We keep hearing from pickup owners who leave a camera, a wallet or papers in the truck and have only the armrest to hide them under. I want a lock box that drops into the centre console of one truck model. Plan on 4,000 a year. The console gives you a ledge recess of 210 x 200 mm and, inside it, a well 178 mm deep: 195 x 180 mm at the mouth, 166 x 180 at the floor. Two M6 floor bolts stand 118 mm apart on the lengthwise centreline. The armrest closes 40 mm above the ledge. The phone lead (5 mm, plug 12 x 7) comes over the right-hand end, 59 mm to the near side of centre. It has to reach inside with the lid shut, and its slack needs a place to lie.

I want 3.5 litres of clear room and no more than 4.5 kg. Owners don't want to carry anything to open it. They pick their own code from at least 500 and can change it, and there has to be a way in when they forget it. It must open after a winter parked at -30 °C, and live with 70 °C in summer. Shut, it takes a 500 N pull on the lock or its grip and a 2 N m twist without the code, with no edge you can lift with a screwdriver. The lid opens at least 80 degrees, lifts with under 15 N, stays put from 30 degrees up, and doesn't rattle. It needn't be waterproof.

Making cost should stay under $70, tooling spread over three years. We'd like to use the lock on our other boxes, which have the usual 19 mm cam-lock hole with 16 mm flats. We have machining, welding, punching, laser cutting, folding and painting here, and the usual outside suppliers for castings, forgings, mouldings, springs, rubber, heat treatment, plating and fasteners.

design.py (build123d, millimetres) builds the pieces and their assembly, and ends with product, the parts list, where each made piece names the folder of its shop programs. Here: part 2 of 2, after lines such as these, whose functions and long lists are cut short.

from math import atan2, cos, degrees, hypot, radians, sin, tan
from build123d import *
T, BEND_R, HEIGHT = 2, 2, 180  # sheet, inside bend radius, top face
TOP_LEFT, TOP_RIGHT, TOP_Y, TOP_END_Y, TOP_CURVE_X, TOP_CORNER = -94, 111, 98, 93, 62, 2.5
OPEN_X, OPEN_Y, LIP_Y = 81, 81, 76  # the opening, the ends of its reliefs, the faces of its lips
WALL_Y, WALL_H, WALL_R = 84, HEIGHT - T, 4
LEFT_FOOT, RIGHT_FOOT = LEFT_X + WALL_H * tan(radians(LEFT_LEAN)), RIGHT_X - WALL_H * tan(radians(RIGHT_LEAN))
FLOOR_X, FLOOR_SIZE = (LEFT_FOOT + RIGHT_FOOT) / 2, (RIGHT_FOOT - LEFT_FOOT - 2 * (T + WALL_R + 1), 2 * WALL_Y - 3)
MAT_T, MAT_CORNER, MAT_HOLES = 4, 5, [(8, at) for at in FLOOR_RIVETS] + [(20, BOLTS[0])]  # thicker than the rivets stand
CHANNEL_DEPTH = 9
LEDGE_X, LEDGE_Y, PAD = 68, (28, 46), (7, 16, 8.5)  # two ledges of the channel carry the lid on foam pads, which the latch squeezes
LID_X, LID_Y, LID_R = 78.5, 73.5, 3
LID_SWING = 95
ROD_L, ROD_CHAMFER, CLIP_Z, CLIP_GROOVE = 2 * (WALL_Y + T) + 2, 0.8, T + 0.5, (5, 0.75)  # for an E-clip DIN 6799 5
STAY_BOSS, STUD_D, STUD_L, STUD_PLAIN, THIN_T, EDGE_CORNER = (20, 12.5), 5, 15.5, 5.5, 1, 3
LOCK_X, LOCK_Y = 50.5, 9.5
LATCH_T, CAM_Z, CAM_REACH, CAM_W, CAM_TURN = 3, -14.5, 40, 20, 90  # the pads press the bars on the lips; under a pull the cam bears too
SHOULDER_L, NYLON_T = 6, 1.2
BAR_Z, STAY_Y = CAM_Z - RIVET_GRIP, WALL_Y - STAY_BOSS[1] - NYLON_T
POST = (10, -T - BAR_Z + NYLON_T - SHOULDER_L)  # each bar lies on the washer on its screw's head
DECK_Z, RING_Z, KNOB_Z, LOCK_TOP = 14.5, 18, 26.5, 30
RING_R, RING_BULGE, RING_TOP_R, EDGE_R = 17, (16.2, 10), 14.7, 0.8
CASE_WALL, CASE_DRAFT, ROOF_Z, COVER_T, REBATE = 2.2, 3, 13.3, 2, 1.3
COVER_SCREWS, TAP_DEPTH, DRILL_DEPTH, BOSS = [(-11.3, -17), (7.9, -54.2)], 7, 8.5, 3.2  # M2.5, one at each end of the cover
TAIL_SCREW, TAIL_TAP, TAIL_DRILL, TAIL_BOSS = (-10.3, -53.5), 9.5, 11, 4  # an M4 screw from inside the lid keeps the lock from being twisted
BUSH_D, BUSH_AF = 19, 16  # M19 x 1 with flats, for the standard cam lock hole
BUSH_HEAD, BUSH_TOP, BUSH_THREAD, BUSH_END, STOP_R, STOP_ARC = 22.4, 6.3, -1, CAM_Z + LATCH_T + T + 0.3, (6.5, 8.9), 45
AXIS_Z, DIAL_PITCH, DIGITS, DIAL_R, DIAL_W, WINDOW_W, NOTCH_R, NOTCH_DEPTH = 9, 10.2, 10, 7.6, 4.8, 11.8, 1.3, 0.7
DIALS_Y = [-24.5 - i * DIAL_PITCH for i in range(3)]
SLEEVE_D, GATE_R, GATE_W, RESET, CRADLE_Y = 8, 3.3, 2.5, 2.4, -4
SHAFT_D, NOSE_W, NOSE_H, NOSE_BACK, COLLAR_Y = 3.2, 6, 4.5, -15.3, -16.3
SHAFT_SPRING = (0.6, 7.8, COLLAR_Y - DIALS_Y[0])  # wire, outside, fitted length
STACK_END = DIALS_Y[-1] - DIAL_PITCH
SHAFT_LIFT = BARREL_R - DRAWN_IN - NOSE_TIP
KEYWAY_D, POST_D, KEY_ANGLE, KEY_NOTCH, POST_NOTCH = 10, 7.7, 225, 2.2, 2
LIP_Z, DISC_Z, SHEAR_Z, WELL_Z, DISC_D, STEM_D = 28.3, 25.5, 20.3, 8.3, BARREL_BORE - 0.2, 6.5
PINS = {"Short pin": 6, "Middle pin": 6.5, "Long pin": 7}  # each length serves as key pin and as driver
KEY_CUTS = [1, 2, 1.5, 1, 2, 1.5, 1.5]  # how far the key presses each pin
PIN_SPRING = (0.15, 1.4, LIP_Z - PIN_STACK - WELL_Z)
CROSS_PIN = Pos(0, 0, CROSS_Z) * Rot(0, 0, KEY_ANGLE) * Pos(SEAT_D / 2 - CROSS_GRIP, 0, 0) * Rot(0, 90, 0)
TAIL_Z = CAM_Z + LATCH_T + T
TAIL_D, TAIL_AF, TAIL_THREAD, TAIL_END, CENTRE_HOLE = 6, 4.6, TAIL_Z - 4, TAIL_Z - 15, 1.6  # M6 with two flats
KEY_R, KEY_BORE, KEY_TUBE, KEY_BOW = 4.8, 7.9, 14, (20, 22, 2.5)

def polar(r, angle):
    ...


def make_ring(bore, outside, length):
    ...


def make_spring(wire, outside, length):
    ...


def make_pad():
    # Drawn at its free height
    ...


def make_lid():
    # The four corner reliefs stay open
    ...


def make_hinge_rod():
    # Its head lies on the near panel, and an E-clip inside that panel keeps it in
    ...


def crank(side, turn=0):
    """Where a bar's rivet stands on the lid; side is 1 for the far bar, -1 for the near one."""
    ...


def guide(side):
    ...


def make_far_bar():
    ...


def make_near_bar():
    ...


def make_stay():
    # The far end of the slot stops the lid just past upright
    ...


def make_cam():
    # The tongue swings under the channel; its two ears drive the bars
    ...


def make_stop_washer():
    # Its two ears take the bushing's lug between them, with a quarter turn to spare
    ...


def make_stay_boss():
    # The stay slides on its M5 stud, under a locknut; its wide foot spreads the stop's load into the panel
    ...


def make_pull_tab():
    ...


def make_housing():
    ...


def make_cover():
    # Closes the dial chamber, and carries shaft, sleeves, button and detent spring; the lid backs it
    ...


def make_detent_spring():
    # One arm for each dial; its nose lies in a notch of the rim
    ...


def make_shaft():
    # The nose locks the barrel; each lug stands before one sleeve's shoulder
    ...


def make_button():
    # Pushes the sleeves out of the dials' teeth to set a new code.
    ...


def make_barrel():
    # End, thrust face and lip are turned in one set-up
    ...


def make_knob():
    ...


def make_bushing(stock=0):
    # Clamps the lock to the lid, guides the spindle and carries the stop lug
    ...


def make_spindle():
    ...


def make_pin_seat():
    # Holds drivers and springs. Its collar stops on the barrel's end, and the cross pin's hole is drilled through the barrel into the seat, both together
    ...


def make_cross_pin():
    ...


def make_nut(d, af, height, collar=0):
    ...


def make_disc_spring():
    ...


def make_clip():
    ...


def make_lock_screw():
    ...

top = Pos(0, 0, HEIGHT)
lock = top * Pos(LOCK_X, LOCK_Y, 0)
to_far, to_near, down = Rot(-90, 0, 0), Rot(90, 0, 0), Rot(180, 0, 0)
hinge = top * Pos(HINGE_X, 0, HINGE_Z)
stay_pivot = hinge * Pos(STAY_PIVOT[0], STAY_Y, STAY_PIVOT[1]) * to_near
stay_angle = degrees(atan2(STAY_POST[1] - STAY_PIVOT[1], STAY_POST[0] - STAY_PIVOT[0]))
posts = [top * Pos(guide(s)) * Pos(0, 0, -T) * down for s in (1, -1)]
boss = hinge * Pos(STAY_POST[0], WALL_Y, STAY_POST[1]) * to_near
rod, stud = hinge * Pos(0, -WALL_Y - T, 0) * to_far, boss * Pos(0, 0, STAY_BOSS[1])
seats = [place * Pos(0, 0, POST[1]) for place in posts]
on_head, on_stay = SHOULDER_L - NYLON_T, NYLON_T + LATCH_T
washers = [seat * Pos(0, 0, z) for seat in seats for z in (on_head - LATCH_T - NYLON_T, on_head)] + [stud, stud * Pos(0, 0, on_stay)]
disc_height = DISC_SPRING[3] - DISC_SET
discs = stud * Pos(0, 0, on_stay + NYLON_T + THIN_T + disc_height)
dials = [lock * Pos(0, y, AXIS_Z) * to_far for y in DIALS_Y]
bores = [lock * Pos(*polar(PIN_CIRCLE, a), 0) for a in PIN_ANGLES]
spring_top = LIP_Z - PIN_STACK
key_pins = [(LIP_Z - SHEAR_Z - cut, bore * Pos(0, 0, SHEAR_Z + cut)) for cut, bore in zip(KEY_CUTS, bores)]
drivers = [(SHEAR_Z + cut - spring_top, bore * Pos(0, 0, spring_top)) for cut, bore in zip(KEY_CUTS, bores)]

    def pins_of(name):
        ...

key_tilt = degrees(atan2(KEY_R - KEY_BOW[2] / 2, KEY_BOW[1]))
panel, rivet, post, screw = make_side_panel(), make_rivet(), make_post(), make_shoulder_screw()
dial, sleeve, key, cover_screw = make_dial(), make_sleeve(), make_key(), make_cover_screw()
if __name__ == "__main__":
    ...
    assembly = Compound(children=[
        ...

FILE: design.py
        *[Pos(FLOOR_X + x, 0, 2 * T + MAT_T) * Rot(-90 - key_tilt, 0, 0) * Pos(0, -KEY_R, -KEY_TUBE) * key for x in (5, 30)],  # Key
        top * make_lid(),  # Lid-1
        *[top * Pos(LEDGE_X + PAD[0] / 2, s * sum(LEDGE_Y) / 2, -CHANNEL_DEPTH) * make_pad() for s in (-1, 1)],  # Pad
        rod * make_hinge_rod(),  # Hinge rod-1
        rod * Pos(0, 0, CLIP_Z + 0.02) * Rot(0, 0, -90) * make_clip(),  # Rod clip-1
        *[hinge * Pos(0, s * (LID_Y + LIP_Y) / 2 - 0.8, 0) * to_far * make_ring(6.4, 12, 1.6) for s in (-1, 1)],  # Hinge washer
        stay_pivot * Rot(0, 0, stay_angle) * make_stay(),  # Stay-1
        stay_pivot * Pos(0, 0, -THIN_T) * make_ring(5.3, 10, THIN_T),  # Stay washer-1
        stud * Pos(0, 0, on_stay + NYLON_T) * make_ring(5.3, 10, THIN_T),  # Spring seat-1
        *[place * make_disc_spring() for place in (discs * down, discs)],  # Disc spring
        discs * Pos(0, 0, disc_height) * make_nut(STUD_D, 8, 4.7, 1.5),  # Stay nut-1
        boss * make_stay_boss(),  # Stay boss-1
        *[place * post for place in posts],  # Post
        *[place * screw for place in seats],  # Shoulder screw
        *[place * make_ring(5.3, 15, NYLON_T) for place in washers],  # Slide washer
        *[place * rivet for place in [top * Pos(crank(s)) * Pos(0, 0, CAM_Z) for s in (1, -1)] + [stay_pivot]],  # Rivet
        top * Pos(crank(1)) * Pos(0, 0, BAR_Z) * Rot(0, 0, 90) * make_far_bar(),  # Far bar-1
        top * Pos(crank(-1)) * Pos(0, 0, BAR_Z) * Rot(0, 0, -90) * make_near_bar(),  # Near bar-1
        top * Pos(LOCK_X, LOCK_Y, CAM_Z) * make_cam(),  # Cam-1
        lock * Pos(0, 0, TAIL_Z - T) * make_stop_washer(),  # Stop washer-1
        top * Pos(LOCK_X, LOCK_Y, CAM_Z) * down * make_ring(6.4, 12, 1.6),  # Cam washer-1
        top * Pos(LOCK_X, LOCK_Y, CAM_Z - 1.6) * down * make_nut(TAIL_D, 10, 5.2, 1.8),  # Cam nut-1
        top * Pos(LOCK_X, LOCK_Y, -T) * down * make_nut(BUSH_D, 22, 3),  # Bushing nut-1
        top * Pos(LOCK_X, LOCK_Y, 0) * make_pull_tab(),  # Pull tab-1
        lock * make_housing(),  # Housing-1
        lock * Pos(*TAIL_SCREW, -T) * down * make_lock_screw(),  # Lock screw-1
        lock * make_cover(),  # Cover-1
        *[lock * Pos(x, y, 0.05) * down * cover_screw for x, y in COVER_SCREWS],  # Cover screw
        lock * Pos(0, DIALS_Y[1], COVER_T) * make_detent_spring(),  # Detent spring-1
        *[place * dial for place in dials],  # Dial
        *[place * sleeve for place in dials],  # Sleeve
        lock * Pos(0, 0, AXIS_Z) * make_shaft(),  # Shaft-1
        dials[0] * make_spring(*SHAFT_SPRING),  # Shaft spring-1
        lock * Pos(0, STACK_END, AXIS_Z) * to_near * make_button(),  # Button-1
        lock * make_bushing(),  # Bushing-1
        lock * make_knob(),  # Knob-1
        lock * make_barrel(),  # Barrel-1
        lock * make_spindle(),  # Spindle-1
        lock * make_pin_seat(),  # Pin seat-1
        lock * CROSS_PIN * make_cross_pin(),  # Cross pin-1
        *pins_of("Short pin"),  # Short pin
        *pins_of("Middle pin"),  # Middle pin
        *pins_of("Long pin"),  # Long pin
        *[bore * Pos(0, 0, WELL_Z) * make_spring(*PIN_SPRING) for bore in bores],  # Pin spring
    ])

    def made(material, finish, *names, **more):
        return {n: {"folder": n.lower().replace(" ", "_"), "material": material, "finish": finish, **more} for n in names}

    def thread(male, d, pitch, z0, z1):
        return {"threads": [{"male": male, "d": d, "pitch": pitch, "from": [0, 0, z0], "to": [0, 0, z1]}]}

    def each(name, *numbers):
        return [f"{name}-{i}" for i in numbers]

    def at(place, *shift):
        return list((place * Pos(*shift)).position)

    def joint(name, kind, on, place, axis, travel=None, **more):
        return {"name": name, "type": kind, "on": on, "moves": name, "at": at(place, 0, 0, 0), "axis": axis, **({"range": travel} if travel else {}), **more}

    def put(copies, way=None, travel=40):
        return {"put": copies if isinstance(copies, list) else [copies], **({"from": way, "travel": travel} if way else {})}

    def thread_in(copies, *path):
        return {**put(copies), "path": path}

    def from_below(copies):
        return thread_in(copies, [0, 0, -60], [-40, 0, 0], [0, 0, -140])

    def on_stud(copy):
        return thread_in(copy, [0, -STUD_L - 3, 0], [0, 0, -200])

    UP, DOWN, FAR, NEAR = [0, 0, 1], [0, 0, -1], [0, 1, 0], [0, -1, 0]
    kinds = [next(n for n in PINS if PINS[n] == round(length, 1)) for length, _ in key_pins + drivers]
    pin_names = [f"{n}-{kinds[:i + 1].count(n)}" for i, n in enumerate(kinds)]
    stacks = list(zip(range(1, 8), pin_names[:7], pin_names[7:], bores))
    bar_turns = {name: CAM_TURN + (guide(s) - crank(s)).get_angle(guide(s) - crank(s, CAM_TURN)) for name, s in (("far bar", 1), ("near bar", -1))}
    wheels = list(zip((1, 2, 3), dials))
    product = {
        "name": "Console lock box",
        "yearly": 4000,
        "pieces": {
            # The paint on steel is 80 um of powder
            **made("mild steel S235", "#242424 paint", "Top flange", "Left wall", "Right wall", "Side panel", "Channel", "Floor plate", "Lid"),
            **made("structural steel S700MC", "#303030 paint", "Pull tab"),
            **made("mild steel S235", "#242424 paint", "Post", **thread(False, 4, 0.7, 0, POST[1])),
            **made("mild steel S235", "#242424 paint", "Stay boss", **thread(True, STUD_D, 0.8, STAY_BOSS[1] + STUD_PLAIN, STAY_BOSS[1] + STUD_L)),
            **made("structural steel S355", "zinc steel", "Cam", "Far bar", "Near bar", "Stay"),
            **made("steel DC01", "zinc steel", "Stop washer"),
            **made("mild steel S235", "zinc steel", "Clamp strip"),
            **made("cold-heading steel C10C", "zinc steel", "Rivet", set=True),
            **made("structural steel S355", "black zinc", "Hinge rod"),  # zinc plate with a black passivation
            **made("rubber", "black rubber", "Mat"),
            **made("foam", "black rubber", "Pad"),  # self-adhesive EPDM sponge
            **made("zinc", "chrome", "Housing", "Knob", "Barrel"),
            **made("zinc", "nickel", "Sleeve"),
            **made("stainless steel 420", "stainless steel", "Shaft"),  # metal injection moulded, sintered on a shaped setter and hardened to 48 HRC
            **made("zinc", "chrome", "Bushing", **thread(True, BUSH_D, 1, BUSH_THREAD, BUSH_END)),
            **made("zinc", "black paint", "Dial"),
            **made("ABS", "black plastic", "Cover"),
            **made("brass C360", "chrome", "Button"),
            **made("brass C360", "chrome", "Spindle", **thread(True, TAIL_D, 1, TAIL_THREAD, TAIL_END)),
            **made("brass C360", "brass", "Pin seat", *PINS),
            **made("spring steel", "steel", "Detent spring", flexible=True),
            **made("spring steel", "steel", "Shaft spring", "Pin spring"),
            "Key": {"bought": "tubular key, 7 pins, cut to code", "material": "steel", "finish": "nickel", "grams": 12},
            "Blind rivet": {"bought": "steel blind rivet 3.2 x 8, countersunk 90 degrees, zinc steel, grip 3 to 5", "material": "mild steel", "finish": "zinc steel", "grams": 0.7, "set": True},
            "Hinge washer": {"bought": "NYLON M6"},
            "Rod clip": {"bought": "DIN6799 5"},
            "Stay washer": {"bought": "NYLON M5"},
            "Spring seat": {"bought": "ISO7089 M5"},
            "Disc spring": {"bought": "disc spring DIN 2093 B, 10 x 5.2 x 0.4, 209 N", "material": "spring steel 51CrV4", "finish": "blackened steel", "grams": 0.18, "flexible": True},
            "Stay nut": {"bought": "ISO7040 M5"},  # run down until the lid stands at 15 degrees; the stay runs dry
            "Slide washer": {"bought": "plastic washer M5, 5.3 x 15 x 1.2, wide, nylon", "material": "pa66", "finish": "white nylon", "grams": 0.2},
            "Shoulder screw": {"bought": "shoulder screw 5 x 6, M4, 12.9, thread lock", "material": "alloy steel 12.9", "finish": "blackened steel", "grams": 3.4, **thread(True, 4, 0.7, -2, -8)},
            "Bushing nut": {"bought": "thin panel nut M19x1, hexagon 22, 3 thick, brass, thread lock", "material": "brass", "finish": "nickel", "grams": 3.8, **thread(False, BUSH_D, 1, 0, 3)},
            "Cam washer": {"bought": "ISO7089 M6"},
            "Cam nut": {"bought": "ISO7040 M6"},  # tightened to 1.5 N m
            "Lock screw": {"bought": "ISO7380 M4x10"},  # with thread lock
            "Cover screw": {"bought": "ISO10642 M2.5x8"},
            "Cross pin": {"bought": "slotted spring pin ISO 8752 2 x 4, heavy duty, 2.82 kN", "material": "spring steel", "finish": "oiled spring steel", "grams": 0.06, "flexible": True},
        },

        "bodies": {
            "frame": ["Top flange-1"],
            "lid": [*[f"{n}-1" for n in ("Lid", "Pull tab", "Housing", "Cover", "Detent spring", "Bushing", "Bushing nut", "Lock screw", "Stay washer", "Shaft spring")],
                    *each("Cover screw", 1, 2), *each("Post", 1, 2), *each("Shoulder screw", 1, 2), *each("Slide washer", 1, 2, 3, 4)],
            "stay": ["Stay-1", "Rivet-3"],
            "knob": ["Knob-1", "Barrel-1", "Pin seat-1", "Cross pin-1", *each("Pin spring", *range(1, 8))],
            "key": ["Spindle-1", "Stop washer-1", "Cam-1", "Cam washer-1", "Cam nut-1", "Rivet-1", "Rivet-2"],
            "far bar": ["Far bar-1"], "near bar": ["Near bar-1"], "shaft": ["Shaft-1"], "button": ["Button-1"],
            **{f"{n.lower()} {i}": [f"{n}-{i}"] for n in ("Dial", "Sleeve") for i, _ in wheels},
            **{f"pin {i}": [pin] for i, pin, _, _ in stacks},
            **{f"driver {i}": [driver] for i, _, driver, _ in stacks},
        },
        "joins": [
            *[[wall, other, "weld"] for wall in ("Left wall-1", "Right wall-1") for other in ("Side panel-1", "Side panel-2")],  # MIG corner seams
            *[["Top flange-1", n, "weld"] for n in ("Side panel-1", "Side panel-2", "Left wall-1", "Right wall-1", "Channel-1")],  # MIG stitches
            ["Channel-1", "Right wall-1", "weld"],
            ["Post-1", "Lid-1", "weld"], ["Post-2", "Lid-1", "weld"], ["Stay boss-1", "Side panel-2", "weld"],  # TIG fillets
            ["Pad-1", "Channel-1", "glue"], ["Pad-2", "Channel-1", "glue"],
            ["Rivet-1", "Cam-1", "stake"], ["Rivet-2", "Cam-1", "stake"], ["Rivet-3", "Stay-1", "stake"],
            ["Cross pin-1", "Barrel-1", "press"], ["Cross pin-1", "Pin seat-1", "press"],
            ["Mat-1", "Floor plate-1", "rests"],
            ["Clamp strip-1", "Floor plate-1", "rests"],  # until the console's right bolt clamps it
            ["Key-1", "Mat-1", "rests"], ["Key-2", "Mat-1", "rests"],  # packed inside, with the code at 0-0-0
        ],

        "joints": [
            # Knob and button move only with all dials at the code, which is 0; the key frees the lid as the knob does
            joint("lid", "hinge", "frame", hinge, NEAR, [0, LID_SWING], after={"knob": CAM_TURN, "key": 0, **bar_turns}, holds_by=["Slide washer-6", "Stay-1"]),
            joint("stay", "hinge", "lid", stay_pivot, NEAR),
            joint("knob", "hinge", "lid", lock, DOWN, [0, CAM_TURN], after={"key": 0}, holds_by=["Shaft-1", "Barrel-1"]),
            # A hand turns the key both ways, and no spring returns it; the key comes out at 0 only, where the drivers hold the spindle
            joint("key", "hinge", "knob", lock, DOWN, [0, CAM_TURN], after={"knob": 0, **{f"pin {i + 1}": cut for i, cut in enumerate(KEY_CUTS)}},
                  holds_by=[pin_names[8], "Spindle-1"]),
            joint("far bar", "hinge", "key", top * Pos(crank(1)) * Pos(0, 0, BAR_Z), UP),
            joint("near bar", "hinge", "key", top * Pos(crank(-1)) * Pos(0, 0, BAR_Z), UP),
            joint("shaft", "slide", "lid", dials[0], NEAR, [0, SHAFT_LIFT + 0.1]),
            joint("button", "slide", "lid", dials[2], FAR, [0, RESET]),
            *[joint(f"dial {i}", "hinge", "lid", place, FAR, holds_by=["Detent spring-1", f"Dial-{i}"]) for i, place in wheels],
            # Pushed right in, a sleeve also turns in its dial, which sets the new code
            *[joint(f"sleeve {i}", "slide", f"dial {i}", place, FAR, [0, RESET]) for i, place in wheels],
            *[joint(f"pin {i}", "slide", "key", bore * Pos(0, 0, DISC_Z), DOWN, [0, KEY_CUTS[i - 1]]) for i, _, _, bore in stacks],
            *[joint(f"driver {i}", "slide", "knob", bore * Pos(0, 0, SHEAR_Z), DOWN, [0, KEY_CUTS[i - 1]]) for i, _, _, bore in stacks],
        ],
        "stops": [
            {"joint": "lid", "at": 0, "between": ["Lid-1", "Pad-1"]},
            {"joint": "lid", "at": LID_SWING, "between": ["Stay-1", "Stay boss-1"]},
            *[{"joint": name, "at": end, "between": ["Stop washer-1", "Bushing-1"]} for name in ("knob", "key") for end in (0, CAM_TURN)],
            {"joint": "button", "at": 0, "between": ["Button-1", "Housing-1"]},
            {"joint": "button", "at": RESET, "between": ["Button-1", "Shaft-1"]},
        ],
        "loops": [
            {"between": ["stay", "frame"], "type": "slot", "at": at(stud, 0, 0, NYLON_T + LATCH_T / 2), "axis": FAR, "along": [cos(radians(stay_angle)), 0, sin(radians(stay_angle))]},
            *[{"between": [bar, "lid"], "type": "slot", "at": at(seat, 0, 0, SHOULDER_L / 2), "axis": UP, "along": FAR} for bar, seat in zip(("far bar", "near bar"), seats)],
        ],
        "followers": [
            {"joint": "shaft", "between": ["Shaft-1", "Barrel-1"], "toward": -1},
            *[{"joint": f"sleeve {i}", "between": [f"Sleeve-{i}", behind], "toward": -1} for i, behind in ((3, "Button-1"), (2, "Sleeve-3"), (1, "Sleeve-2"))],
            *[{"joint": f"driver {i}", "between": [driver, *(pin_names[:7] * 2)[i - 1:i + 2], "Spindle-1"], "toward": -1} for i, _, driver, _ in stacks],
        ],
        "bends": [*[["Detent spring-1", f"Dial-{i}"] for i, _ in wheels], ["Pad-1", "Lid-1"], ["Pad-2", "Lid-1"]],
        "springs": [
            {"copy": "Shaft spring-1", "from": ["sleeve 1", at(dials[0], 0, 0, 0)], "to": ["shaft", at(lock, 0, COLLAR_Y, AXIS_Z)]},
            *[{"copy": f"Pin spring-{i}", "from": ["knob", at(bore, 0, 0, WELL_Z)], "to": [f"driver {i}", at(bore, 0, 0, spring_top)]} for i, _, _, bore in stacks],
        ],
        "order": [
            # Box and lid are coated as soon as their welds are done, before anything is fitted to them
            put("Top flange-1"), put("Channel-1", DOWN), put("Right wall-1", DOWN), put("Left wall-1", DOWN), put("Side panel-1", NEAR),
            {"group": "far side", "steps": [put("Side panel-2"), put("Stay boss-1", NEAR)]}, put("@far side", FAR),
            put(each("Pad", 1, 2), UP),
            {"group": "lid", "steps": [
                put("Lid-1"), put(each("Post", 1, 2), DOWN), put("Rivet-3", FAR), put("Pull tab-1", UP),
                thread_in("Stay washer-1", [0, -10, 0], [0, 0, -40]),
                {"group": "lock", "steps": [
                    put("Housing-1"),
                    {"group": "cylinder", "steps": [
                        put("Pin seat-1"), put(each("Pin spring", *range(1, 8)), UP), put(pin_names[7:], UP), put("Spindle-1", UP, 60),
                        put(pin_names[:7], UP), put("Barrel-1", UP), put("Cross pin-1", [*polar(1, KEY_ANGLE), 0]), put("Knob-1", DOWN, 70)]},
                    {"group": "dials", "steps": [
                        put("Shaft-1"), put("Shaft spring-1", NEAR, 60),
                        *[put(f"{n}-{i}", NEAR, 60) for i, _ in wheels for n in ("Sleeve", "Dial")], put("Button-1", NEAR)]},
                    put("@dials", DOWN), put("Bushing-1", UP), put("@cylinder", UP, 60),
                    {"group": "cover", "steps": [put("Cover-1"), put("Detent spring-1", UP)]},
                    put("@cover", DOWN), put(each("Cover screw", 1, 2), DOWN)]},
                put("@lock", UP, 60), put("Bushing nut-1", DOWN), put("Lock screw-1", DOWN), put("Stop washer-1", DOWN)]},
            put("@lid", UP, 130),
            put(each("Hinge washer", 1, 2), UP), put("Hinge rod-1", NEAR, 200), thread_in("Rod clip-1", [0, 0, -30], [60, 0, 0], [0, 0, -150]),
            {"group": "latch", "steps": [put("Cam-1"), put(["Far bar-1", "Near bar-1"], DOWN), put(each("Rivet", 1, 2), DOWN)]},
            *map(from_below, (each("Slide washer", 1, 3), "@latch", "Cam washer-1", "Cam nut-1", each("Slide washer", 2, 4), each("Shoulder screw", 1, 2))),
            on_stud("Slide washer-5"), thread_in("Stay-1", [0, -STUD_L - 3, 0], [-15, 0, -60], [0, 0, -55], [20, 0, -60]),
            *map(on_stud, ("Slide washer-6", "Spring seat-1", "Disc spring-1", "Disc spring-2", "Stay nut-1")),
            {"group": "floor", "steps": [put("Floor plate-1"), put("Mat-1", UP), put("Clamp strip-1", UP), put(each("Key", 1, 2), UP)]},
            {"put": ["@floor"], "turn": {"at": [LEFT_FOOT + T + WALL_R, 0, T], "axis": NEAR, "angle": 83}, "path": [[38, 0, 0], [0, 0, -170]]},
            put(each("Blind rivet", 1, 2, 3, 4), DOWN),
        ],
        "show": [
            {"move": {"dial 1": 360, "dial 2": -360, "dial 3": 360}, "seconds": 1.2},
            {"move": {"knob": CAM_TURN, "key": 0}, "seconds": 1}, {"move": {"lid": LID_SWING}, "seconds": 1.5},
            {"move": {"lid": 0}, "seconds": 1.2}, {"move": {"knob": 0, "key": 0}, "seconds": 0.8},
            {"move": {"dial 1": 468, "dial 2": -432, "dial 3": 504}, "seconds": 0.7},
        ],
        "tolerances": {"together": [["Barrel", "Pin seat"]]},
        "spec": {
            "size": [TOP_RIGHT - TOP_LEFT, 2 * TOP_Y, HEIGHT + LOCK_TOP], "grams": 3800, "use": "vehicle", "celsius": [-30, 70],
            "work": [{"drive": "knob", "by": "finger", "out": "shaft", "travel": SHAFT_LIFT}],
            "loads": [{"on": "Lid-1", "newtons": 500, "way": UP, "at": [LOCK_X, LOCK_Y + RING_R + 5, HEIGHT]}],
        },
    }
